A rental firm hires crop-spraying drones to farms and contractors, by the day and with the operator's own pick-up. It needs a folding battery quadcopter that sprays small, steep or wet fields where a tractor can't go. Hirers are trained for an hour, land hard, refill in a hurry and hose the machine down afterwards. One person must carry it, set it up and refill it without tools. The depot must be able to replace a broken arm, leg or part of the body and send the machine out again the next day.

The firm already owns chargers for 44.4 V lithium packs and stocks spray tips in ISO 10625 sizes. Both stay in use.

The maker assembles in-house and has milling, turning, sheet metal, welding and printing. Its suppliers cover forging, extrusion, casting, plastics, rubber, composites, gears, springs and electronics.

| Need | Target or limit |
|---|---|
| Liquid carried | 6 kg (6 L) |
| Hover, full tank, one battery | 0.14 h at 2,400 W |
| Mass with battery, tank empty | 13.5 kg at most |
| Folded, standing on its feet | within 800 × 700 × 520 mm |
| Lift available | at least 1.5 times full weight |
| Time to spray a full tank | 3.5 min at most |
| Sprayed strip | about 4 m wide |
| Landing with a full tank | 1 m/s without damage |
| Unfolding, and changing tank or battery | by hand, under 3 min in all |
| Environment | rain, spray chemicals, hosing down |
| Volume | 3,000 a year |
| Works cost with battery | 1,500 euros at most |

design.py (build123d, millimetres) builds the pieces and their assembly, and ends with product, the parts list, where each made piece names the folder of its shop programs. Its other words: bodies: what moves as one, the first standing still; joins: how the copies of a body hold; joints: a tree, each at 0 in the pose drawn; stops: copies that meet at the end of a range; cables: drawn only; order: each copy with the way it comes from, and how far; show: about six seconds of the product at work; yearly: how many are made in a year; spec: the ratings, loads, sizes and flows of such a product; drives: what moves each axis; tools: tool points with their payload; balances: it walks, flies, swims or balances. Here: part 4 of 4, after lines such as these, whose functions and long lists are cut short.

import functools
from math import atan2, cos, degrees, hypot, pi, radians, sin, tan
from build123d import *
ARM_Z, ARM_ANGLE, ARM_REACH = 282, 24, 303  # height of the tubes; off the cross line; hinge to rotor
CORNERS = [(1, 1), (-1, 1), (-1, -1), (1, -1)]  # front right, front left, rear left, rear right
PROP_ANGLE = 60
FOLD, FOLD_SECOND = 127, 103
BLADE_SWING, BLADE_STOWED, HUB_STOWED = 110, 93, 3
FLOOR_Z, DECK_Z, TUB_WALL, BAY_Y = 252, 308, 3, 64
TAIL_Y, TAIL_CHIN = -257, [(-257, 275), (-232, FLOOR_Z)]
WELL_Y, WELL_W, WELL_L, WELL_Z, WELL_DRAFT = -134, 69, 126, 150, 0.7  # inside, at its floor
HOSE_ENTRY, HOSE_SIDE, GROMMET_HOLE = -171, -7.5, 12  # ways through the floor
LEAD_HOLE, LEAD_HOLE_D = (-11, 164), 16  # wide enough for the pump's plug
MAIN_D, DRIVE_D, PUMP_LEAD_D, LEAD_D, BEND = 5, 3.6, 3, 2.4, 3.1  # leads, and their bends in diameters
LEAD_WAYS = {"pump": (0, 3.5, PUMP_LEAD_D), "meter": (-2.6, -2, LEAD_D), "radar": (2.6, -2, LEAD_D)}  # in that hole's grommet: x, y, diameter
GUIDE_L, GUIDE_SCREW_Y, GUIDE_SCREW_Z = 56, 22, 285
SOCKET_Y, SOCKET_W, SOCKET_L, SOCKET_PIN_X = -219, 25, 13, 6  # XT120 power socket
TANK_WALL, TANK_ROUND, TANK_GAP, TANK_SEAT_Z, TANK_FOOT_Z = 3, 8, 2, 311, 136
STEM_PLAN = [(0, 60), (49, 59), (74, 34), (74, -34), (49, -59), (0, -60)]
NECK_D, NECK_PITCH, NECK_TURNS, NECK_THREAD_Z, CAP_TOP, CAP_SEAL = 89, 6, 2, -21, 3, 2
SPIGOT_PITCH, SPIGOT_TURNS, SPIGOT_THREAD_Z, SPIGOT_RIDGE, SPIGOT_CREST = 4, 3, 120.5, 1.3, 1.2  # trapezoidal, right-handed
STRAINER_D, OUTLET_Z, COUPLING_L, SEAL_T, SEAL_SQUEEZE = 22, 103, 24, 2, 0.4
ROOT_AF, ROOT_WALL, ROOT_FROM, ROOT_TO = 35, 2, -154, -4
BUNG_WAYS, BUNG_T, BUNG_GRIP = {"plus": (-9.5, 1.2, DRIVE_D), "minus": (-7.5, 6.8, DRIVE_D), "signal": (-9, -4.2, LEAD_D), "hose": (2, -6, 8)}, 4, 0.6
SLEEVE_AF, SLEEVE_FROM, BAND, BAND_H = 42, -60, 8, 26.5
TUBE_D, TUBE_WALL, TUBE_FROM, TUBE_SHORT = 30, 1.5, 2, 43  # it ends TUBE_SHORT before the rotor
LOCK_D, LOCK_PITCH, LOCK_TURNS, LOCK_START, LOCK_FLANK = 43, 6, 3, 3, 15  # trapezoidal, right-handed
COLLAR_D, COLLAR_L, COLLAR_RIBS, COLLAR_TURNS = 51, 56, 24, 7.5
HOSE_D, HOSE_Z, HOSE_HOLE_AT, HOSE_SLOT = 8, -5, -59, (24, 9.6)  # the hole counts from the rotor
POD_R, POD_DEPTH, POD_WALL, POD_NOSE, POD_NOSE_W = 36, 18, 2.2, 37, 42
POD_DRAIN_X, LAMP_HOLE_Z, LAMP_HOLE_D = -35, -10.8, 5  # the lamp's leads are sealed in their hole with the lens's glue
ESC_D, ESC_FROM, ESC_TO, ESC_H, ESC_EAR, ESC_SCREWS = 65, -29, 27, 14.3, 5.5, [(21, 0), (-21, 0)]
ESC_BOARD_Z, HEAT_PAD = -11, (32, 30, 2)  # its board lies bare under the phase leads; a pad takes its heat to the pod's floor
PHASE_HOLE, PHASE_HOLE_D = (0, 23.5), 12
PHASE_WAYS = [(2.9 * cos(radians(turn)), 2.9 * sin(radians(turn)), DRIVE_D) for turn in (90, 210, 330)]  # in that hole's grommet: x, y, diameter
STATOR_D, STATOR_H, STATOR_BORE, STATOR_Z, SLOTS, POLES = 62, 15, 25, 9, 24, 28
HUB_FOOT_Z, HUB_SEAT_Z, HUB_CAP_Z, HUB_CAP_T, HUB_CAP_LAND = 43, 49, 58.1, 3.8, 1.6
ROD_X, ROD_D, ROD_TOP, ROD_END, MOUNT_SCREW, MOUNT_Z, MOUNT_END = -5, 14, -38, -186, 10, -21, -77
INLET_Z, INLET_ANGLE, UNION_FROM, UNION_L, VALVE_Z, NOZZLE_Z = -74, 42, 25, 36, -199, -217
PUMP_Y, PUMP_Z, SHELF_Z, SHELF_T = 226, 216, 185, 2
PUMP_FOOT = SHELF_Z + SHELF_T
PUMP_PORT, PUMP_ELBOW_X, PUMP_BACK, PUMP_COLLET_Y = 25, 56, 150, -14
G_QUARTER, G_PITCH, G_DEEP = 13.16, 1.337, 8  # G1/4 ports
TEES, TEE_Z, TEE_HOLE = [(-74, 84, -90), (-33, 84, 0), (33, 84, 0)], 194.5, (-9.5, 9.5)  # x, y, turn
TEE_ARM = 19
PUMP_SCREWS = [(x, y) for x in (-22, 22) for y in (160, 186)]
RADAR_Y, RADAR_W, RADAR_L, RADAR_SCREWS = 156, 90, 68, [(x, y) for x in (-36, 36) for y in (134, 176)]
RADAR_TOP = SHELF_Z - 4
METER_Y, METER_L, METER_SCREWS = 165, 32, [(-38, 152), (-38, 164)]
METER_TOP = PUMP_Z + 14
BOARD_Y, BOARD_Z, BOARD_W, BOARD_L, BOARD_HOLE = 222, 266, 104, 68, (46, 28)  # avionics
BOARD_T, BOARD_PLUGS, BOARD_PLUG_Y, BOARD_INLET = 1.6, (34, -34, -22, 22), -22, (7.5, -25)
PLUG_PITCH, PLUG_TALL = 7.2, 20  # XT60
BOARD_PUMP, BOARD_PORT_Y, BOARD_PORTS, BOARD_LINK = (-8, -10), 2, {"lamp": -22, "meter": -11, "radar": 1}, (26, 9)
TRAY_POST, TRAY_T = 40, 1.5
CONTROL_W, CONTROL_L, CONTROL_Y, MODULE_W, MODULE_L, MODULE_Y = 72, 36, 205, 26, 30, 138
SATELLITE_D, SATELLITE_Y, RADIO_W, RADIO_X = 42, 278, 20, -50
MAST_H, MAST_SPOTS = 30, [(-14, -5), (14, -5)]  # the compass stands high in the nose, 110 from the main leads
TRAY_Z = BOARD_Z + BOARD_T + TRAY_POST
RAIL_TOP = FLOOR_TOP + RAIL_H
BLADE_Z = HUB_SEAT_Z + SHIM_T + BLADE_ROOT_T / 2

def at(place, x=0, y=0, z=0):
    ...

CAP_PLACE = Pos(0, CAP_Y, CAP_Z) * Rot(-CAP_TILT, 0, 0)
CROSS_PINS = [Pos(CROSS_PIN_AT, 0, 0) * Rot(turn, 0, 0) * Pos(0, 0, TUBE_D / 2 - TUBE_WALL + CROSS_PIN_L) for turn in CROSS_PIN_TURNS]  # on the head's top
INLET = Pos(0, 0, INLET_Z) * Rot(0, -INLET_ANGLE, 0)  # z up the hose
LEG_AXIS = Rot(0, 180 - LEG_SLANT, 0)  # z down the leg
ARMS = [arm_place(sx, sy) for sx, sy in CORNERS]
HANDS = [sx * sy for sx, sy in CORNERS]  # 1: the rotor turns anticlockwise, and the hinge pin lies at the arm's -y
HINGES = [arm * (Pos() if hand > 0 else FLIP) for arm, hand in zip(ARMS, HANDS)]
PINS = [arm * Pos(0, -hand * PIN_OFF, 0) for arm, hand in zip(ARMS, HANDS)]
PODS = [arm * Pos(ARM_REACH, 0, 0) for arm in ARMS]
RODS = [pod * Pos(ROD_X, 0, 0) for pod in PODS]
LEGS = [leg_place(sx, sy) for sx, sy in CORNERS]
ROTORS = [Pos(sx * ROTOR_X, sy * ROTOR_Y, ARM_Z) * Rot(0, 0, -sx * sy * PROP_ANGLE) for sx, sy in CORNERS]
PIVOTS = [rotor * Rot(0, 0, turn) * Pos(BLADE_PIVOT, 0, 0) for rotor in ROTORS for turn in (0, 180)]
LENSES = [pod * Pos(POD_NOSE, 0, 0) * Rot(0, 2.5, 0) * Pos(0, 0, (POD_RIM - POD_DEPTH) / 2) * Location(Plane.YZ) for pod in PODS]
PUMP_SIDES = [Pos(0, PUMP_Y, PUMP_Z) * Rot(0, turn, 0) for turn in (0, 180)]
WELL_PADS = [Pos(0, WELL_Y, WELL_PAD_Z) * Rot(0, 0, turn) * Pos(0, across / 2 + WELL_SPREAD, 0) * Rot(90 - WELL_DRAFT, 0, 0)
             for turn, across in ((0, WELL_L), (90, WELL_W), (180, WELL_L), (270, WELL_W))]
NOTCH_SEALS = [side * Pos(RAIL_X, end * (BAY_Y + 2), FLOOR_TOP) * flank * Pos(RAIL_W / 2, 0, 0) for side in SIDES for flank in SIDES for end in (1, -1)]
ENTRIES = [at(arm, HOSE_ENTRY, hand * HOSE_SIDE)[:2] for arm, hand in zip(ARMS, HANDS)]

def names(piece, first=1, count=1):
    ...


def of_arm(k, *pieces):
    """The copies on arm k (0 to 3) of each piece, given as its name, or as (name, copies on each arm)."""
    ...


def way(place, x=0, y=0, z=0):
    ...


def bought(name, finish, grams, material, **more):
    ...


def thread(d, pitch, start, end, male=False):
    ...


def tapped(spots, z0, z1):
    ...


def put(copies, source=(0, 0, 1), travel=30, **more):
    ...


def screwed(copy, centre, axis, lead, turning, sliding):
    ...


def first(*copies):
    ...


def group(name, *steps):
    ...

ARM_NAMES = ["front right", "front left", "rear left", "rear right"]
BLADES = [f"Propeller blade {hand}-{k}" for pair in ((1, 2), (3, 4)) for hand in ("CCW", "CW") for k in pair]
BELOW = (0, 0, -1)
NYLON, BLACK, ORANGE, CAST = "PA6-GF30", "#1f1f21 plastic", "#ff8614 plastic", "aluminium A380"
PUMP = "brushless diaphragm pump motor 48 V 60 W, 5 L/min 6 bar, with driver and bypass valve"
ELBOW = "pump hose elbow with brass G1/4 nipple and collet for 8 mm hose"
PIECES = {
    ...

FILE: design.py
    "Pump": bought(PUMP, BLACK, 290, "PP and aluminium", threads=tapped(PUMP_SCREWS, PUMP_FOOT, PUMP_FOOT + 8)
                   + [thread(G_QUARTER, G_PITCH, at(side, PUMP_PORT), at(side, PUMP_PORT - G_DEEP - 2)) for side in PUMP_SIDES]),
    "Pump rotor": bought(PUMP, "black anodised", 70, "aluminium and steel"),
    "Pump nipple": bought(ELBOW, "brass", 14, "brass", threads=[thread(G_QUARTER, G_PITCH, (PUMP_PORT, 0, 0), (PUMP_PORT - G_DEEP, 0, 0), True)]),
    "Pump elbow": bought(ELBOW, BLACK, 6, "acetal"),
    "Pump collet": bought(ELBOW, "#2a2ad0 plastic", 1, "acetal"),
    "Flow meter": bought("turbine flow meter with Hall sensor 12 V, 0.3 to 6 L/min", BLACK, 35, "acetal",
                         threads=tapped(METER_SCREWS, PUMP_FOOT, PUMP_FOOT + 8)),
    "Hose tee": bought("push-in tee, 8 mm tube", BLACK, 9, "acetal", threads=tapped([TEE_HOLE], PUMP_FOOT - TEE_Z, 1)),
    "Height radar": bought("millimetre-wave height radar 12 V 2 W", BLACK, 130, "PC", threads=tapped(RADAR_SCREWS, SHELF_Z, SHELF_Z - 8)),
    "Flight controller": bought("agricultural flight controller 12 V 4 W with gyros, accelerometers and barometer", "black anodised", 85, "aluminium"),
    "Satellite receiver": bought("GNSS receiver with compass 5 V 1 W", "white plastic", 35, "PC", threads=tapped(MAST_SPOTS, 0, 7)),
    "Radio receiver": bought("radio receiver and telemetry link 5 V 1 W", "black plastic", 20, "PC"),
    "Power module": bought("Hall current and voltage sensor module 60 V 200 A", "black plastic", 30, "PC"),
}

BODIES, JOINTS, STOPS, JOINS, DRIVES = {"frame": ["Front tub-1"]}, [], [], [], []
FOLDED = {}  # where rotors and blades stand when the arms are folded
COLLAR_OFF = 360 * COLLAR_TURNS
ROOT_INSERTS, LEG_INSERTS = names("Insert M4", 1, 8), names("Insert M4", 9, 16)
for k, (name, arm, hand) in enumerate(zip(ARM_NAMES, ARMS, HANDS)):
    def one(piece):
        return f"{piece}-{k + 1}"
    BODIES[f"{name} arm"] = of_arm(k, "Outer hinge", ("Cross pin", 2), ("Friction washer", 2), "Arm tube", "Pod", "Motor base", ("Clamp screw", 4),
                                   ("Pod screw", 2), "Locating screw", "Speed controller", ("Controller screw", 2), "Heat pad", "Pod gasket", "Phase grommet",
                                   "Pod lens", "Pod lamp", "Motor stator", "Motor windings",
                                   ("Bearing outer ring", 2), "Bearing spring", "Circlip", "Rod mount", ("Mount screw", 4), "Spray rod", "Hose stub",
                                   "Hose union", "Union collets", "Nozzle body", "Nozzle cap", "Nozzle screw")
    BODIES[f"{name} collar"] = [one("Lock collar")]
    BODIES[f"{name} rotor"] = of_arm(k, "Motor rotor", "Motor bell", "Motor shaft", "Shaft spacer", "Shaft washer", "Shaft screw", ("Bearing inner ring", 2),
                                     "Propeller hub", ("Hub screw", 4), "Hub cap", ("Hub cap screw", 2), ("Blade pin", 2), ("Blade washer", 2),
                                     ("Wave washer", 2))
    inboard = degrees(atan2(*way(arm, -1)[1::-1]))
    square = (inboard + hand * PROP_ANGLE) % 180 - 90  # turns the hub square to the arm
    FOLDED[f"{name} rotor"] = round(hand * square + CORNERS[k][1] * HUB_STOWED, 1)
    stowed = {f"{name} collar": COLLAR_OFF, f"{name} rotor": FOLDED[f"{name} rotor"]}
    for n, letter in enumerate("AB"):
        blade, pivot = f"{name} blade {letter}", PIVOTS[2 * k + n]
        BODIES[blade] = [BLADES[2 * k + n], f"Blade bush-{2 * k + n + 1}"]
        JOINS += [[*BODIES[blade][::-1], "press"]]
        FOLDED[blade] = stowed[blade] = BLADE_STOWED if Vector(way(pivot, y=1)).dot(Vector(way(arm, -1))) > 0 else -BLADE_STOWED
    fold_axis = [0, 0, -hand]
    JOINTS += [{"name": f"{name} fold", "type": "hinge", "on": "frame", "moves": f"{name} arm", "at": at(PINS[k]), "axis": fold_axis, "range": [0, FOLD],
                "after": stowed, "holds_by": [f"Friction washer-{2 * k + 1}", one("Inner hinge")]},
               {"name": f"{name} collar", "type": "screw", "on": f"{name} arm", "moves": f"{name} collar", "at": at(arm, BAND), "axis": way(arm, 1),
                "pitch": LOCK_PITCH, "range": [0, COLLAR_OFF], "comes_out": True},  # after 3 turns it slides along the tube
               {"name": f"{name} rotor", "type": "hinge", "on": f"{name} arm", "moves": f"{name} rotor", "at": at(ROTORS[k], z=STATOR_Z + STATOR_H / 2),
                "axis": [0, 0, hand]}]
    JOINTS += [{"name": f"{name} blade {letter}", "type": "hinge", "on": f"{name} rotor", "moves": f"{name} blade {letter}",
                "at": at(PIVOTS[2 * k + n], z=BLADE_Z), "axis": [0, 0, 1], "range": [-BLADE_SWING, BLADE_SWING],
                "holds_by": [f"Wave washer-{2 * k + n + 1}", BLADES[2 * k + n]]} for n, letter in enumerate("AB")]
    STOPS += [{"joint": f"{name} fold", "at": angle, "between": [one("Outer hinge"), one("Inner hinge")]} for angle in (0, FOLD)]
    DRIVES += [{"joint": f"{name} rotor", "by": [one("Motor stator"), one("Motor rotor")], "rated": 1.5, "peak": 3, "speed": 36000}]
    JOINS += [[one(a), one(b), how] for a, b, how in [
        ("Arm tube", "Outer hinge", "glue"), ("Pod lens", "Pod", "glue"), ("Pod lamp", "Pod lens", "glue"),
        ("Pod gasket", "Pod", "glue"), ("Heat pad", "Pod", "glue"), ("Phase grommet", "Motor base", "snap"),
        ("Motor stator", "Motor base", "glue"), ("Motor rotor", "Motor bell", "glue"), ("Motor shaft", "Motor bell", "press"), ("Circlip", "Motor base", "snap"),
        ("Spray rod", "Rod mount", "glue"), ("Nozzle body", "Spray rod", "clamp"), ("Root ring", "Root tube", "press"), ("Root bung", "Root tube", "press")]]
    JOINS += [[pin, one("Outer hinge"), "press"] for pin in of_arm(k, ("Cross pin", 2))]
    JOINS += [[washer, one("Outer hinge"), "glue"] for washer in of_arm(k, ("Friction washer", 2))]
    # a collet's teeth bite the tube and let go when it is pushed
    JOINS += [[one(port), one("Hose stub"), "press"] for port in ("Union collets", "Nozzle body")]
    # the bearings are light push fits, H7 and j5, drawn at their nominal sizes; the lower outer ring floats on its spring
    JOINS += [[f"Bearing outer ring-{2 * k + 2}", one("Motor base"), "press"]]
    JOINS += [[race, one("Motor shaft"), "press"] for race in of_arm(k, ("Bearing inner ring", 2))]
    tub = "Front tub-1" if k < 2 else "Rear tub-1"
    JOINS += [[insert, tub, "press"] for insert in ROOT_INSERTS[2 * k:2 * k + 2] + LEG_INSERTS[4 * k:4 * k + 4]]  # knurled and melted in
    JOINS += [[one("Grommet"), tub, "snap"]]
    JOINS += [[one("Skid sleeve"), "Skid-1" if CORNERS[k][0] > 0 else "Skid-2", "press"], [one("Drive plug"), "Power board-1", "solder"]]

FRONT_INSERTS, REAR_INSERTS, SHELF_INSERTS = names("Insert M3", 1, 8), names("Insert M3", 9, 12), names("Insert M3", 21, 4)
BATTERY_PARTS = ["Battery-1", "Battery cap-1", "Battery strap-1", "Battery plus lead-1", "Battery minus lead-1", "Battery plug-1"]
ELBOWS = [[f"Pump {part}-{k}" for part in ("nipple", "elbow", "collet")] for k in (1, 2)]
CAP_AXIS = way(CAP_PLACE, z=1)
BODIES.update({"tank": ["Tank-1", "Tank foot-1", "Foot nut-1", "Tank outlet-1", "Outlet seal-1", "Outlet nut-1", "Outlet coupling-1"],
               "tank cap": ["Tank cap-1", "Cap seal-1", "Vent valve-1"], "battery": BATTERY_PARTS, "pump rotor": ["Pump rotor-1"]})
# The hose is pulled before the tank is lifted, and the battery's plug, on its supple leads, before the battery; here both go straight up
JOINTS += [{"name": "tank lift", "type": "slide", "on": "frame", "moves": "tank", "at": [0, 0, GUIDE_SCREW_Z], "axis": [0, 0, 1], "range": [0, 240],
            "comes_out": True, "holds_by": ["Tank pad-1", "Tank-1"]},
           {"name": "tank cap", "type": "screw", "on": "tank", "moves": "tank cap", "at": at(CAP_PLACE), "axis": CAP_AXIS, "pitch": NECK_PITCH,
            "range": [0, 1260], "comes_out": True},
           {"name": "battery lift", "type": "slide", "on": "frame", "moves": "battery", "at": [0, WELL_Y, DECK_Z], "axis": [0, 0, 1], "range": [0, 180],
            "comes_out": True, "holds_by": ["Grip pad-2", "Battery-1"]},
           {"name": "pump", "type": "hinge", "on": "frame", "moves": "pump rotor", "at": [0, PUMP_BACK, PUMP_Z], "axis": [0, 1, 0]}]
DRIVES += [{"joint": "pump", "by": ["Pump-1", "Pump rotor-1"], "rated": 0.15, "peak": 0.3, "speed": 21000}]
JOINS += [[insert, "Front tub-1", "press"] for insert in FRONT_INSERTS + SHELF_INSERTS]  # knurled and melted in
JOINS += [[insert, "Rear tub-1", "press"] for insert in REAR_INSERTS]  # knurled and melted in
JOINS += [["Lead grommet-1", "Front tub-1", "snap"], ["Tail lamp-1", "Tail lens-1", "glue"], ["Tail lens-1", "Rear tub-1", "glue"],
          ["Socket boot-1", "Rear cover-1", "glue"], ["Cap seal-1", "Tank cap-1", "press"], ["Vent valve-1", "Tank cap-1", "snap"],
          ["Front gasket-1", "Front tub-1", "glue"], ["Rear gasket-1", "Rear tub-1", "glue"]]
JOINS += [[pad, seat, "glue"] for pad, seat in zip(names("Grip pad", 1, 4) + names("Tank pad", 1, 2), ["Rear tub-1"] * 4 + names("Tank guide", 1, 2))]
JOINS += [[strip, f"Side rail-{n // 4 + 1}", "glue"] for n, strip in enumerate(names("Notch seal", 1, 8))]
# these sit on double-sided damping tape, which is not drawn
JOINS += [["Flight controller-1", "Controller tray-1", "glue"], ["Radio receiver-1", "Controller tray-1", "glue"], ["Power module-1", "Front brace-1", "glue"]]
JOINS += [[*of_arm(k, "Nozzle cap", "Nozzle body"), "press"] for k in range(4)]
JOINS += [[part, elbow, "press"] for nipple, elbow, collet in ELBOWS for part in (nipple, collet)]
JOINS += [[part, "Battery cap-1", "glue"] for part in BATTERY_PARTS[:5] if part != "Battery cap-1"]
JOINS += [[lead, "Battery plug-1", "glue"] for lead in BATTERY_PARTS[3:5]]


def root_steps(k):
    """The root tube with its half of the hinge goes in through the tub's port."""
    arm, name, screws = ARMS[k], ARM_NAMES[k], of_arm(k, ("Hinge screw", 8))
    tube, bung, hinge, seal = of_arm(k, "Root tube", "Root bung", "Inner hinge", "Root ring")
    return [group(f"{name} root", first(tube), put(bung, way(arm, 1), 10), put(hinge, way(arm, 1), 60),
                  *[put(screws[2 * n:2 * n + 2], way(arm * Rot(90 * n, 0, 0), z=1), 12) for n in range(4)], put(seal, way(arm, -1), 75)),
            put(f"@{name} root", way(arm, 1), 80), put(of_arm(k, ("Root pillar", 2)), travel=40)]


def arm_steps(k):
    """Tube, drive and spray rod of one arm."""
    arm, name = ARMS[k], ARM_NAMES[k]
    out, back = way(arm, 1), way(arm, -1)
    one = lambda piece: f"{piece}-{k + 1}"
    many = lambda piece, count: of_arm(k, (piece, count))
    bearings = list(zip(many("Bearing outer ring", 2), many("Bearing inner ring", 2)))
    return [
        group(f"{name} tube", first(one("Arm tube")), put(one("Outer hinge"), back, 55),
              *[put(pin, way(HINGES[k] * place, z=1), 10) for pin, place in zip(many("Cross pin", 2), CROSS_PINS)],
              *[put(washer, (0, 0, side), 10) for washer, side in zip(many("Friction washer", 2), (1, -1))]),
        put(f"@{name} tube", out, 60), put(one("Hinge pin"), travel=65), put(one("Hinge nut"), BELOW, 12),
        screwed(one("Lock collar"), at(arm), out, LOCK_PITCH, 24, 236),
        group(f"{name} bell", first(one("Motor bell")), put(one("Motor shaft"), travel=40), put(one("Motor rotor"), BELOW, 12)),
        # on the bench, the phase leads are drawn through the grommet, soldered into the controller's eyes, trimmed and sealed with silicone
        group(f"{name} motor", first(one("Motor base")), put(bearings[1], BELOW), put(one("Shaft spacer"), BELOW), put(bearings[0], BELOW, 15),
              put(one("Bearing spring"), BELOW, 10), put(one("Circlip"), BELOW, 10), put(one("Phase grommet"), BELOW, 10),
              put([one("Motor stator"), one("Motor windings")]), put(f"@{name} bell", travel=40), put(one("Shaft washer"), BELOW, 10),
              put(one("Shaft screw"), BELOW, 15), put(one("Speed controller"), BELOW, 20), put(many("Controller screw", 2), BELOW, 25)),
        put(f"@{name} motor", travel=35), put(one("Locating screw"), travel=10),
        group(f"{name} lamp", first(one("Pod lens")), put(one("Pod lamp"), way(LENSES[k], z=-1), 10)),
        group(f"{name} pod", first(one("Pod")), put(f"@{name} lamp", out, 15), put([one("Heat pad"), one("Pod gasket")], travel=20)),
        put(f"@{name} pod", BELOW, 20), put(many("Clamp screw", 4), BELOW, 15), put(many("Pod screw", 2), BELOW),
        group(f"{name} rod", first(one("Rod mount")), put(one("Spray rod"), BELOW, 45), {"put": [one("Hose stub")], "in_place": "threaded"},
              put([one("Hose union"), one("Union collets")], way(RODS[k] * INLET, z=1), 13)),
        put(f"@{name} rod", BELOW, 10), put(many("Mount screw", 4), BELOW, 12), put([one("Nozzle body"), one("Nozzle cap")], BELOW, 20),
        put(one("Nozzle screw"), way(RODS[k], y=1), 12),
    ]


def propeller_steps(k):
    one = lambda piece: f"{piece}-{k + 1}"
    many = lambda piece, count: of_arm(k, (piece, count))
    blades = [f"blade {2 * k + n + 1}" for n in (0, 1)]
    return [put(one("Propeller hub"), travel=10), put(many("Hub screw", 4), travel=25), put(many("Blade pin", 2), travel=12),
            put(many("Blade washer", 2), travel=15),
            *[group(name, first(blade), put(bush, travel=10)) for name, blade, bush in zip(blades, BLADES[2 * k:], many("Blade bush", 2))],
            *[put(f"@{name}", travel=15) for name in blades], put(many("Wave washer", 2), travel=8),
            put(one("Hub cap"), travel=8), put(many("Hub cap screw", 2), travel=15)]


def skid_steps(side, corners):
    skid = f"Skid-{side}"
    steps = [first(skid)]
    for k in corners:
        steps += [{"put": [f"Skid sleeve-{k + 1}"], "along": skid}]
    for k in corners:
        steps += [put(f"Leg socket-{k + 1}", way(LEGS[k] * LEG_AXIS, z=-1), 40), put(f"Leg bolt-{k + 1}", way(LEGS[k], y=1), 40),
                  put(f"Leg nut-{k + 1}", way(LEGS[k], y=-1), 12)]
    return [group(f"skid {side}", *steps), put(f"@skid {side}", BELOW, 20), put([s for k in corners for s in of_arm(k, ("Leg screw", 4))], BELOW, 14)]


SHELF_SCREWS = names("Shelf screw", 1, 17)
ORDER = [
    first("Front tub-1"), put(FRONT_INSERTS + ROOT_INSERTS[:4], travel=10), put(SHELF_INSERTS + LEG_INSERTS[:8], BELOW, 12),
    put(["Grommet-1", "Grommet-2", "Lead grommet-1"], BELOW, 10),
    *[step for n, side in enumerate((1, -1)) for step in (
        group(f"rail {n + 1}", first(f"Side rail-{n + 1}"), *[put(f"Notch seal-{k + 1}", way(NOTCH_SEALS[k], 1), 10) for k in range(4 * n, 4 * n + 4)],
              put(f"Tank guide-{n + 1}"), put(names("Guide screw", 2 * n + 1, 2), (-side, 0, 0), 12), put(f"Tank pad-{n + 1}", (-side, 0, 0), 10)),
        put(f"@rail {n + 1}", travel=70))],
    group("rear tub", first("Rear tub-1"), put(REAR_INSERTS + ROOT_INSERTS[4:], travel=10), put(LEG_INSERTS[8:], BELOW, 12),
          put(["Grommet-3", "Grommet-4"], BELOW, 10), *[put(f"Grip pad-{n + 1}", way(pad, z=1), 10) for n, pad in enumerate(WELL_PADS)]),
    put("@rear tub", BELOW, 70),
    *[step for k in range(4) for step in root_steps(k)],
    put(names("Rail spacer", 1, 8), travel=55), group("front brace", first("Front brace-1"), put("Power module-1", BELOW)), put("@front brace", travel=60),
    put("Rear brace-1", travel=45), put(names("Root bolt", 1, 8), travel=60), put(names("Brace screw", 1, 4), travel=12),
    put(names("Rail bolt", 1, 8), travel=70), put(names("Rail nut", 1, 8), BELOW, 12),
    *skid_steps(1, (0, 3)), *skid_steps(2, (1, 2)),
    *[step for k in range(4) for step in arm_steps(k)],
    put(names("Shelf post", 1, 4), BELOW, 10),
    *[group(f"elbow {n + 1}", first(elbow), put(nipple, (-side, 0, 0), 10), put(collet, (0, -1, 0), 10))
      for n, (side, (nipple, elbow, collet)) in enumerate(zip((1, -1), ELBOWS))],
    group("pump shelf", first("Pump shelf-1"), put(["Pump-1", "Pump rotor-1"]), put("@elbow 1", (1, 0, 0), 12), put("@elbow 2", (-1, 0, 0), 12),
          put("Flow meter-1"), put(names("Hose tee", 1, 3)), put(SHELF_SCREWS[4:13], BELOW, 12), put("Height radar-1", BELOW),
          put(SHELF_SCREWS[13:], travel=12)),
    put("@pump shelf", BELOW, 70), put(SHELF_SCREWS[:4], BELOW, 12),
    group("power board", first("Power board-1"), put(names("Drive plug", 1, 4))), put("@power board", travel=90), put(names("Tray post", 1, 4), travel=10),
    group("compass", first("Satellite receiver-1"), put(names("Compass post", 1, 2), BELOW, 10)),

    group("tray", first("Controller tray-1"), put(["Flight controller-1", "Radio receiver-1"]), put("@compass"), put(names("Tray screw", 5, 2), BELOW, 12)),
    put("@tray", travel=60), put(names("Tray screw", 1, 4), travel=10),
    group("tail lamp", first("Tail lens-1"), put("Tail lamp-1", (0, 1, 0), 10)), put("@tail lamp"),
    put("Power socket-1"), put(names("Socket screw", 1, 2), travel=12), put(["Front gasket-1", "Rear gasket-1"], travel=45),
    put("Front cover-1", travel=60), put(names("Front cover screw", 1, 4) + names("Saddle screw", 1, 2), travel=15),
    put("Rear cover-1"), put(names("Rear cover screw", 1, 8), travel=20), put("Socket boot-1", travel=10),
    *[step for k in range(4) for step in propeller_steps(k)],
    group("outlet", first("Tank outlet-1"), put("Outlet seal-1", travel=55)),
    group("tank", first("Tank-1"), put("Tank foot-1", BELOW), screwed("Foot nut-1", [0, 0, TANK_FOOT_Z], BELOW, SPIGOT_PITCH, 16, 10), put("@outlet", BELOW, 55),
          screwed("Outlet nut-1", [0, 0, TANK_FOOT_Z], BELOW, SPIGOT_PITCH, 8, 15), put("Outlet coupling-1", BELOW, 12)),
    put("@tank", travel=320),
    group("cap", first("Tank cap-1"), put(["Cap seal-1", "Vent valve-1"], way(CAP_PLACE, z=-1))),
    screwed("@cap", at(CAP_PLACE), CAP_AXIS, NECK_PITCH, 21, 12),
    put(BATTERY_PARTS, travel=240),
]


def cable(d, finish, *corners):
    """A cable along straight runs between (body, point), bent at three diameters' radius; it passes through (body, point."""
    points = [Vector(corner[1]) for corner in corners]
    runs = [(b - a).normalized() for a, b in zip(points, points[1:])]
    through = [(corners[0][0], points[0], runs[0])]
    for (body, _, *direction), point, before, after in zip(corners[1:], points[1:], runs, runs[1:]):
        short = BEND * d * tan(radians(before.get_angle(after) / 2))
        through += [(body, point, *direction)] if direction else [(body, point - before * short, before), (body, point + after * short, after)]
    through.append((corners[-1][0], points[-1], runs[-1]))
    kept = [b for a, b in zip([None] + through, through) if a is None or (b[1] - a[1]).length > 1]
    return {"d": d, "finish": finish, "through": [[body, [round(v, 2) for v in point], [round(v, 3) for v in run]] for body, point, run in kept]}


def on_frame(*points, side=1):
    return [("frame", (side * x, y, z)) for x, y, z in points]


def in_root(k, start, lane, name, cross_at):
    """From the tub along the root tube, in a lane beside the pillars, then across to its way through the bung, and over the hinge."""
    arm, hand, (aside, up, _) = ARMS[k], HANDS[k], BUNG_WAYS[name]
    corners = [("frame", at(arm, s, hand * y, z)) for s, y, z in ((start, *lane), (cross_at, *lane), (cross_at + 36, aside, up), (ROOT_TO, aside, up))]
    return corners + [(f"{ARM_NAMES[k]} arm", at(arm, BAND, hand * aside, up), Vector(way(arm, 1)))]


def slack_wave(k, level):
    """In the arm a lead lies loose in a flat wave, 38 longer than the straight way; folding draws 34 at most out of it."""
    arm, hand, slope = ARMS[k], HANDS[k], 2 * pi * WAVE_SIDE / WAVE_L
    return [(f"{ARM_NAMES[k]} arm", at(arm, BAND + n * WAVE_L / 4, -hand * WAVE_SIDE * cos(n * pi / 2), level),
             Vector(way(arm, 1, hand * slope * sin(n * pi / 2))).normalized()) for n in range(1, 4 * WAVES + 1)]


def in_pod(k, *points, handed=True):
    return [(f"{ARM_NAMES[k]} arm", at(PODS[k], x, HANDS[k] * y if handed else y, z)) for x, y, z in points]


# Supply: 44.4 V (50.4 V full) from the battery's keyed XT120 plug, 63 A in hover; the flight controller caps it at the plug's burst rating, 120 A, which
#   lifts 1.54 times the take-off weight. 8 AWG thin-wall main leads run side by side through the right rail and the power module to ring lugs on the
#   power board's M5 terminals; the battery's protection board is their fuse.
# Drives: each XT60 of the board feeds one speed controller (80 A) by two 14 AWG silicone leads through the arm; the motor's three
#   such leads are soldered to its board, and the pod lamp plugs into its 5 V output; a PWM lead from the flight controller sets its speed. No brakes or
#   encoders: it reads the phase currents.
# Pump: 44.4 V 1.4 A from the board through a 3 A fuse to its own driver, with a PWM core in the same cable.
# 12 V 1 A, from the board's first converter: the flight controller alone, by the board's link cable.
# 12 V 1 A, from its second converter: height radar, flow meter and tail lamp, so that a short out there leaves the flight controller running.
# 5 V 0.4 A, from the flight controller: satellite and radio receivers. The power module reports current and voltage to the flight controller.
# Stop: the transmitter's disarm switch cuts the PWM, a controller that loses its signal stops its motor, and the battery plug cuts all power.
# Ties hold leads and hoses to the braces and the posts, and braided sleeves guard the leads at the rails' ends and over each hinge; these, the lugs and
#   the small plugs are not drawn
WAVE_SIDE, WAVE_L, WAVES = 10, 68, 3
RED, DARK, SIGNAL, CLEAR = "red rubber", "black rubber", "grey rubber", "clear"
PAD_Z, TRAY_TOP_Z, ESC_Z, LANE_Y, LANE_X = BOARD_Z + BOARD_T, TRAY_Z + TRAY_T, -5, 113, 101
CONTROL_Z, MODULE_Z, LUG_Z = TRAY_TOP_Z + 8, RAIL_TOP - 6, PAD_Z + 8.5
CABLES = []
for finish, side, lane, socket_z in ((RED, -1, 0, 293), (DARK, 1, 6, 299)):
    well_x, rail_x, lane_y, low, x, lug_x = 43 + lane, LANE_X - 1.5 + lane, LANE_Y + lane, ARM_Z - 4, side * (MAIN_D / 2 + 0.1), side * BOARD_INLET[0]
    CABLES += [cable(MAIN_D, finish, *on_frame(
                   (SOCKET_W / 2, SOCKET_Y + 2.5, socket_z), (well_x + 9.5, SOCKET_Y + 2.5, socket_z), (well_x + 9.5, -190, socket_z), (well_x, -168, socket_z - 6),
                   (well_x, -145, low), (well_x, -lane_y, low), (rail_x, -lane_y, low), (rail_x, lane_y, low), (76 - lane / 3, lane_y, low),
                   (50 - lane / 3, lane_y - 21, low), (x, lane_y - 21, MODULE_Z), (x, MODULE_Y - MODULE_L / 2, MODULE_Z))),
               cable(MAIN_D, finish, *on_frame((x, MODULE_Y + MODULE_L / 2, MODULE_Z), (x, 162, MODULE_Z), (lug_x, 181, LUG_Z),
                                               (lug_x, BOARD_Y + BOARD_INLET[1], LUG_Z)))]
for k, (sx, sy) in enumerate(CORNERS):
    plug_x, plug_y, plug_z = abs(BOARD_PLUGS[k]), BOARD_Y + BOARD_PLUG_Y, PAD_Z + PLUG_TALL
    for name, finish, pin, lane, lane_z, level, *pod in (
            ("plus", RED, -1, (-8.5, 6.3), 294.5, 0.8, (-70, -WAVE_SIDE, 0.8), (-46, -8.5, ESC_Z), (ESC_FROM, -8.5, ESC_Z)),
            ("minus", DARK, 1, (-5.1, 10), 299.4, 4.6, (-85, -WAVE_SIDE, 4.6), (-62, 8.5, 2), (-46, 8.5, ESC_Z), (ESC_FROM, 8.5, ESC_Z)),
            ("signal", SIGNAL, 0, (-8.5, 2.5), 290, -2.4, (-86, -WAVE_SIDE, -2.4), (-72, 0, -2.4), (-46, 0, ESC_Z), (ESC_FROM, 0, ESC_Z))):
        if pin:
            x, y, top = plug_x, plug_y + pin * PLUG_PITCH / 2, plug_z + 13.6 + 2 * pin
            start = [(x, y, plug_z), (x, y, top), (x, 172, top), (x, 148, lane_z)]
        else:
            x, y = plug_x - 6, CONTROL_Y - CONTROL_L / 2
            start = [(x, y, CONTROL_Z), (x, y - 10, CONTROL_Z), (x, y - 10, lane_z), (x, 148, lane_z)]
        if sy < 0:
            start += [(x, LANE_Y, lane_z), (LANE_X, LANE_Y, lane_z), (LANE_X, -LANE_Y, lane_z), (54, 2 - LANE_Y, ARM_Z + lane[1])]
        CABLES += [cable(BUNG_WAYS[name][2], finish, *on_frame(*start, side=sx), *in_root(k, -188 if sy > 0 else -170, lane, name, -62),
                         *slack_wave(k, level), *in_pod(k, *pod))]
    for x, y in [(PHASE_HOLE[0] + x, PHASE_HOLE[1] + y) for x, y, _ in PHASE_WAYS]:
        CABLES += [cable(DRIVE_D, DARK, *in_pod(k, (x, y, ESC_BOARD_Z), (x, y, STATOR_Z - 2), handed=False))]
    # the lamp's leads lie in a loop in the nose: they are 49 long, and reach their socket with the pod held 30 below the lid
    for finish, side in ((RED, 1), (DARK, -1)):
        x, low = ESC_TO + 4.7 + 0.7 * side, LAMP_HOLE_Z + 0.7 * side
        CABLES += [cable(1.2, finish, *in_pod(k, (ESC_TO, -11, low + 8), (x, -11, low + 8), (x, 13, low + 8), (x, 13, low), (x, 0, low), (POD_NOSE + 0.6, 0, low)))]

# pump, flow meter, radar and tail lamp to the board; board, power module and receivers to the flight controller
port_y, over = BOARD_Y + BOARD_PORT_Y, PAD_Z + 14
lamp_x, meter_x, radar_x = BOARD_PORTS.values()
pump_way, meter_way, radar_way = ((LEAD_HOLE[0] + x, LEAD_HOLE[1] + y) for x, y, _ in LEAD_WAYS.values())
pump_port, link_x, link_y = (BOARD_PUMP[0], BOARD_Y + BOARD_PUMP[1]), BOARD_LINK[0], BOARD_Y + BOARD_LINK[1]
control_front, control_back, mast_z = CONTROL_Y - CONTROL_L / 2, CONTROL_Y + CONTROL_L / 2, TRAY_TOP_Z + MAST_H + 6
CABLES += [cable(PUMP_LEAD_D, DARK, *on_frame((*pump_way, PUMP_Z + 21), (*pump_way, over + 7), (*pump_port, over + 7), (*pump_port, PAD_Z + 10))),
           cable(LEAD_D, DARK, *on_frame((-PUMP_ELBOW_X, METER_Y, METER_TOP), (-PUMP_ELBOW_X, METER_Y, 242), (*meter_way, 242), (*meter_way, over),
                                         (-16, 186, over), (-15, 212, over), (meter_x, port_y, over), (meter_x, port_y, PAD_Z + 6))),
           cable(LEAD_D, DARK, *on_frame((RADAR_W / 2, RADAR_Y + 10, RADAR_TOP - 6), (53, RADAR_Y + 10, RADAR_TOP - 6), (53, RADAR_Y + 10, 192),
                                         (38, RADAR_Y + 10, 205), (38, RADAR_Y + 10, 242), (*radar_way, 242), (*radar_way, 271), (0, 176, 271),
                                         (radar_x, 196, over), (radar_x, port_y, over), (radar_x, port_y, PAD_Z + 6))),
           cable(LEAD_D, DARK, *on_frame((-6, TAIL_Y + 7, 296), (-6, TAIL_Y + 16, 296), (-23, -235, 296), (-28, -218, 296), (-51.5, -205, 290),
                                         (-51.5, -185, 288), (-43, -165, 286), (-43, -LANE_Y, 280), (-LANE_X, -LANE_Y, 280), (-LANE_X, LANE_Y, 280),
                                         (-28, LANE_Y, 280), (-28, 212, over), (lamp_x, port_y, over), (lamp_x, port_y, PAD_Z + 6))),
           cable(LEAD_D, DARK, *on_frame((link_x, link_y, PAD_Z + 6), (link_x, link_y, CONTROL_Z), (link_x, control_back, CONTROL_Z))),
           cable(LEAD_D, DARK, *on_frame((10, MODULE_Y + MODULE_L / 2, MODULE_Z), (10, 164, MODULE_Z), (10, 178, CONTROL_Z), (10, control_front, CONTROL_Z))),
           cable(LEAD_D, DARK, *on_frame((0, SATELLITE_Y - SATELLITE_D / 2, mast_z), (0, 248, mast_z), (0, 232, CONTROL_Z), (0, control_back, CONTROL_Z))),
           cable(LEAD_D, DARK, *on_frame((RADIO_X + RADIO_W / 2, control_back - 8, CONTROL_Z), (-CONTROL_W / 2, control_back - 8, CONTROL_Z)))]

# hoses: tank, pump, flow meter, three tees, and through each arm to its spray rod
(left_x, tee_y, _), (middle_x, *_), (right_x, *_) = TEES
collet_y, half = PUMP_Y + PUMP_COLLET_Y - 4, METER_L / 2
CABLES += [cable(HOSE_D, CLEAR, *on_frame(*run)) for run in (
    [(0, COUPLING_L, OUTLET_Z), (0, 70, OUTLET_Z), (PUMP_ELBOW_X + 4, 126, 158), (PUMP_ELBOW_X + 4, 156, PUMP_Z), (PUMP_ELBOW_X, 195, PUMP_Z),
     (PUMP_ELBOW_X, collet_y, PUMP_Z)],
    [(-PUMP_ELBOW_X, collet_y, PUMP_Z), (-PUMP_ELBOW_X, METER_Y + half, PUMP_Z)],
    [(-PUMP_ELBOW_X, METER_Y - half, PUMP_Z), (-PUMP_ELBOW_X, METER_Y - half - 14.5, PUMP_Z), (left_x, tee_y + TEE_ARM + 14.5, TEE_Z),
     (left_x, tee_y + TEE_ARM, TEE_Z)],
    [(left_x + TEE_ARM, tee_y, TEE_Z), (middle_x - TEE_ARM, tee_y, TEE_Z)], [(middle_x + TEE_ARM, tee_y, TEE_Z), (right_x - TEE_ARM, tee_y, TEE_Z)])]
# Each arm's hose hangs in a bight under the belly, and slides in through grommet and bung by the 55 that folding takes
side_x, tucked, (entry_x, entry_y) = STEM_PLAN[2][0] + 10, FLOOR_Z - 8, ENTRIES[0]
front_bight = [(right_x, tee_y + TEE_ARM, TEE_Z), (right_x, 134, TEE_Z), (68, 134, TEE_Z), (90, 134, 174), (125, 134, 174), (125, 134, 224),
               (entry_x, entry_y, 224)]
rear_bight = [(side_x, -60, tucked), (side_x - 10, -85, 170), (entry_x, -entry_y, 170)]
branches = [front_bight, front_bight, [(-left_x, tee_y - TEE_ARM, TEE_Z), (-left_x, 49, TEE_Z), (side_x, 24, tucked)] + rear_bight,
            [(right_x + TEE_ARM, tee_y, TEE_Z), (side_x, tee_y, TEE_Z), (side_x, 43, TEE_Z), (side_x, 15, tucked)] + rear_bight]
for k, branch in enumerate(branches):
    inlet = lambda along: at(Pos(ROD_X, 0, 0) * INLET, z=along)
    low = HOSE_D / 2 + TUBE_WALL + 0.5 - TUBE_D / 2  # it lies on the tube's floor
    knee, aside = (low - INLET_Z) / cos(radians(INLET_ANGLE)), BUNG_WAYS["hose"][:2]
    CABLES += [cable(HOSE_D, CLEAR, *on_frame(*branch, side=CORNERS[k][0]), *in_root(k, HOSE_ENTRY, (HOSE_SIDE, HOSE_Z), "hose", -98),
                     *in_pod(k, (BAND + 4 - ARM_REACH, *aside), (BAND + 18 - ARM_REACH, 0, low), inlet(knee), inlet(UNION_FROM + UNION_L)))]

FLOWS = [{"of": "water", "bar": 0, "in": [0, 0, FLOOR_Z], "out": [0, COUPLING_L - 2, OUTLET_Z], "bore": 5},
         {"of": "water", "bar": 4, "in": at(RODS[0] * INLET, z=UNION_FROM + UNION_L - 2), "out": at(RODS[0], z=NOZZLE_Z - 24), "bore": 1.5}]

LOADS = [{"on": f"Propeller hub-{k + 1}", "newtons": 118, "way": [0, 0, 1], "at": at(ROTORS[k], z=HUB_SEAT_Z)} for k in (0, 3)]  # the drive's peak thrust, 12 kgf

FOLDS = {f"{name} fold": FOLD if k < 2 else FOLD_SECOND for k, name in enumerate(ARM_NAMES)}
COLLARS = {f"{name} collar": COLLAR_OFF for name in ARM_NAMES}
zero = lambda moves: dict.fromkeys(moves, 0)
front, rear = dict(list(FOLDS.items())[:2]), dict(list(FOLDS.items())[2:])
SHOW = [{"move": {**{f"{name} rotor": 2160 for name in ARM_NAMES}, "pump": 3600}, "seconds": 2, "steady": True},
        {"move": {"tank lift": 130, "battery lift": 100}, "seconds": 0.5}, {"move": {"tank lift": 0, "battery lift": 0}, "seconds": 0.5},
        {"move": {**COLLARS, **{joint: angle + 2160 * ("rotor" in joint) for joint, angle in FOLDED.items()}}, "seconds": 0.8},
        {"move": front, "seconds": 0.7}, {"move": rear, "seconds": 0.7}, {"move": zero(rear), "seconds": 0.5}, {"move": zero(front), "seconds": 0.5},
        {"move": {**zero(COLLARS), **{joint: 2160 * ("rotor" in joint) for joint in FOLDED}}, "seconds": 0.7}]

product = {
    "name": "Agricultural spraying quadcopter drone, 6 L", "yearly": 3000, "balances": True,
    "pieces": PIECES, "bodies": BODIES, "joins": JOINS, "joints": JOINTS, "stops": STOPS, "drives": DRIVES, "cables": CABLES, "order": ORDER, "show": SHOW,
    "tools": [{"on": "Tank-1", "at": [0, 30, TANK_SEAT_Z], "payload_kg": 6}],
    "spec": {"grams": 13500, "volts": 44.4, "watts": 2400, "run_hours": 0.14, "use": "outdoor, wet", "flows": FLOWS, "loads": LOADS},
}
